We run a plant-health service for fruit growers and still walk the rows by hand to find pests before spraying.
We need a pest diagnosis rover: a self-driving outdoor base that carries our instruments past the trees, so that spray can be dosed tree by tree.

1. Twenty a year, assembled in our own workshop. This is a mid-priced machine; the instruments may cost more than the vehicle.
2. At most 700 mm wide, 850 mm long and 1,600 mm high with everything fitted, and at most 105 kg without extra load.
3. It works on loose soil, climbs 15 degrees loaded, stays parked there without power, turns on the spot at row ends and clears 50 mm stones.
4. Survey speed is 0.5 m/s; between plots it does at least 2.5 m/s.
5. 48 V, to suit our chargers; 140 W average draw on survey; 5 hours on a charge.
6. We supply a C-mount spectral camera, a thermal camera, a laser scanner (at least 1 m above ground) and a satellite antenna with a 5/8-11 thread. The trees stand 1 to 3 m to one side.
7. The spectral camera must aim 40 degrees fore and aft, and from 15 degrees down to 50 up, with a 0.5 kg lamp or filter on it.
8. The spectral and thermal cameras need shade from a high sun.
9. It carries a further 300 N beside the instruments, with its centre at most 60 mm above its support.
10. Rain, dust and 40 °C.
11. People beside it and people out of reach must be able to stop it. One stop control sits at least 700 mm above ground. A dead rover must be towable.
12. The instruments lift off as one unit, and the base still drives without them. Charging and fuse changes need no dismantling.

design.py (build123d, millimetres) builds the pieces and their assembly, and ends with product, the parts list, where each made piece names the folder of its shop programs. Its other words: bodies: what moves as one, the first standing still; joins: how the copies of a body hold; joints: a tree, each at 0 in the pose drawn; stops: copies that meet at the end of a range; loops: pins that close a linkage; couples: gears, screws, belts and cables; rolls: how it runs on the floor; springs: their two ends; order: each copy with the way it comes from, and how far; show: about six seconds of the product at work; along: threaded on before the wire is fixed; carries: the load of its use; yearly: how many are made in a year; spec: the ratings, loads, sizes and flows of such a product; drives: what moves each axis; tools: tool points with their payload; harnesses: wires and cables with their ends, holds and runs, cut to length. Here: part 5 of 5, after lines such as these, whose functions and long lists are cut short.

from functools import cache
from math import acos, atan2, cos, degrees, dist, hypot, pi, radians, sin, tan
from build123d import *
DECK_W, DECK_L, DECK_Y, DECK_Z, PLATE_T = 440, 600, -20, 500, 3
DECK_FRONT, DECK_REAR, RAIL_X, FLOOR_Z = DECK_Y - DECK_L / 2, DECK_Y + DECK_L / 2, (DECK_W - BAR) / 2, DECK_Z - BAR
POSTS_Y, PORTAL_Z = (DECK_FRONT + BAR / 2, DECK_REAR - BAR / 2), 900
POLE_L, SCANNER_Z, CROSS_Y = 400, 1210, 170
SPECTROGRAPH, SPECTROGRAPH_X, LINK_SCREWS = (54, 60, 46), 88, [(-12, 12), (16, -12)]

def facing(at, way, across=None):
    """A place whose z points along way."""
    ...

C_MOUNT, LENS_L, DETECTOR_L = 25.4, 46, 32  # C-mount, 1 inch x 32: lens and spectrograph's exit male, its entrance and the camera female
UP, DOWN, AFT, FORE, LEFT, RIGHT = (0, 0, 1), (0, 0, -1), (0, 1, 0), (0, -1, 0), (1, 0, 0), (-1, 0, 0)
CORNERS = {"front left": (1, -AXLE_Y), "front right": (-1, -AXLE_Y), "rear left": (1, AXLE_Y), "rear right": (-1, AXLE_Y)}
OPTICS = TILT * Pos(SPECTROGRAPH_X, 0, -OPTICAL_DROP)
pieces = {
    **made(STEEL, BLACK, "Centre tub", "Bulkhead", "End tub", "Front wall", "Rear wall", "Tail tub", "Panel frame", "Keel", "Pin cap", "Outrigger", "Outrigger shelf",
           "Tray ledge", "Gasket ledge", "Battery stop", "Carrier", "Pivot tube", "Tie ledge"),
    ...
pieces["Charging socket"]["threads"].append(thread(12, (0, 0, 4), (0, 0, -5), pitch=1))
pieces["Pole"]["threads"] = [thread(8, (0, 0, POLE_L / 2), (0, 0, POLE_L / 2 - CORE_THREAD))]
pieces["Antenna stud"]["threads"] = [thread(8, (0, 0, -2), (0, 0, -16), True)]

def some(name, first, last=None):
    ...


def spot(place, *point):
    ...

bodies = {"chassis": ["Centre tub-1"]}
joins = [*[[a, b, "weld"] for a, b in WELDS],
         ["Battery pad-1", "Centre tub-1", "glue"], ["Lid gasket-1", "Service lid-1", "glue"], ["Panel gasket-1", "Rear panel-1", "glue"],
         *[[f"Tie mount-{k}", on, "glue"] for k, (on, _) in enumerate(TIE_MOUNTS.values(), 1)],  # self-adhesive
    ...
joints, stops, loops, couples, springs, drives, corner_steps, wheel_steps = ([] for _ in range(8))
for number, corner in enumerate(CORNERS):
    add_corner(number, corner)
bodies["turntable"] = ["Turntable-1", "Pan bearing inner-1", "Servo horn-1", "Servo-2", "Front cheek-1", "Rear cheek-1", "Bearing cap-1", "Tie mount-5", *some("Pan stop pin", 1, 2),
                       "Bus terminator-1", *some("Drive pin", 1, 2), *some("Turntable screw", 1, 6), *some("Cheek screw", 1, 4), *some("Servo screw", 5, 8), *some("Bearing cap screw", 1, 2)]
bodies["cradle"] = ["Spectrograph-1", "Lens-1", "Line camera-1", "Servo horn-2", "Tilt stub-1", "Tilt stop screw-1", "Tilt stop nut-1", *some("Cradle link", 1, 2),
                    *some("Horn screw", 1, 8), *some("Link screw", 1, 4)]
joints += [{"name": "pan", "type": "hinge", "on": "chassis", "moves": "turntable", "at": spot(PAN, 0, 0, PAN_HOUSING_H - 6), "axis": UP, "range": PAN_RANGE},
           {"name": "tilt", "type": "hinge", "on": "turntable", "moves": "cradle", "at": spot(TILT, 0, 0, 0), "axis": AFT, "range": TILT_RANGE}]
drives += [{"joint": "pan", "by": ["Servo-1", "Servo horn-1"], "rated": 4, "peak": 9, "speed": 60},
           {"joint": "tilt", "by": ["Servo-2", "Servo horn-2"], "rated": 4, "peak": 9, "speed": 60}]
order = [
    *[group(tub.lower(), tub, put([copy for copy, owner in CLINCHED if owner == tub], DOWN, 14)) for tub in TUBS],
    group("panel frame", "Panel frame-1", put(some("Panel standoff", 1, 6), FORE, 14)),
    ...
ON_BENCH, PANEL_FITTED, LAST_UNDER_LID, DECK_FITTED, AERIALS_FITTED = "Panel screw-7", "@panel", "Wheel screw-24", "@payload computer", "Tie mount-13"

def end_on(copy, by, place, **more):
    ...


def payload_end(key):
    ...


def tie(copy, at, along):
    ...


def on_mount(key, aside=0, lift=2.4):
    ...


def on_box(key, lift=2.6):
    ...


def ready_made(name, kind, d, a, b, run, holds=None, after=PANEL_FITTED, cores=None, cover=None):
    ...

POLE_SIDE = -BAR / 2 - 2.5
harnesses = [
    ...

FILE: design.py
    ready_made("Satellite antenna", "black coax", 4.5, payload_end("antenna"), end_on("Satellite antenna-1", "SMA", facing((-40, DECK_Y + 14, PORTAL_Z + POLE_L + 31), DOWN, LEFT)),
               [130, "box", 225, [-66, 226, 420], [-30, 225, FLOOR_Z], "foot", 131, "post", 212, [-5, 222, 825], "under", 105, "rail", 150, "pole", 149, "top", 182],
               {"box": on_box("antenna"), "foot": on_mount("post foot", -4.6), "post": on_mount("post", -4.6), "under": on_mount("under rail", -2.3), "rail": on_mount("antenna lead"),
                "pole": tie("Pole-1", [POLE_SIDE, DECK_Y + 14, 992], UP), "top": tie("Pole-1", [POLE_SIDE, DECK_Y + 14, 1140], UP)}, DECK_FITTED),
]

product = {
    "name": "Orchard pest diagnosis rover, a skid-steered outdoor mobile robot",
    "yearly": 20,
    "pieces": pieces,
    "bodies": bodies,
    "joins": joins,
    "joints": joints,
    "stops": stops,
    "loops": loops,
    "couples": couples,
    "springs": springs,
    "drives": drives,
    "tools": [{"on": "Lens-1", "at": spot(OPTICS, -SPECTROGRAPH[0] / 2 - LENS_L + 4, 0, 0), "payload_kg": 0.5}],  # an allowance for a lamp or filter
    "rolls": {"along": FORE, "wheels": [[f"{name} wheel", f"Tyre-{k + 1}"] for k, name in enumerate(CORNERS)]},
    "carries": [{"on": some("Long rail", 1, 2), "newtons": 300}],
    "harnesses": harnesses,
    "order": order,
    "show": [{"move": {"roll": 400, "tilt": 15}, "seconds": 1.6},
             {"move": {"pan": 40, "tilt": 55}, "seconds": 1},
             {"move": {"pan": -40, "tilt": 30}, "seconds": 1.5},
             {"move": {"pan": 0, "tilt": -15}, "seconds": 0.9},
             {"move": {"roll": 800, "tilt": 0}, "seconds": 1.6}],
    # Mean power on a survey at 0.5 m/s: computers 30 W, sensors and servos 16, radios and router 6, drives' logic 8, brakes 8, contactor and relays 6, rolling on soil 61.
    # The 720 Wh last 5 hours so, and 3.6 at a steady 1 m/s.
    "spec": {"grams": 82000, "volts": 48, "watts": 140, "run_hours": 5, "use": "outdoor"},  # mass estimated: a 65 kg base and 17 kg of deck and instruments
}
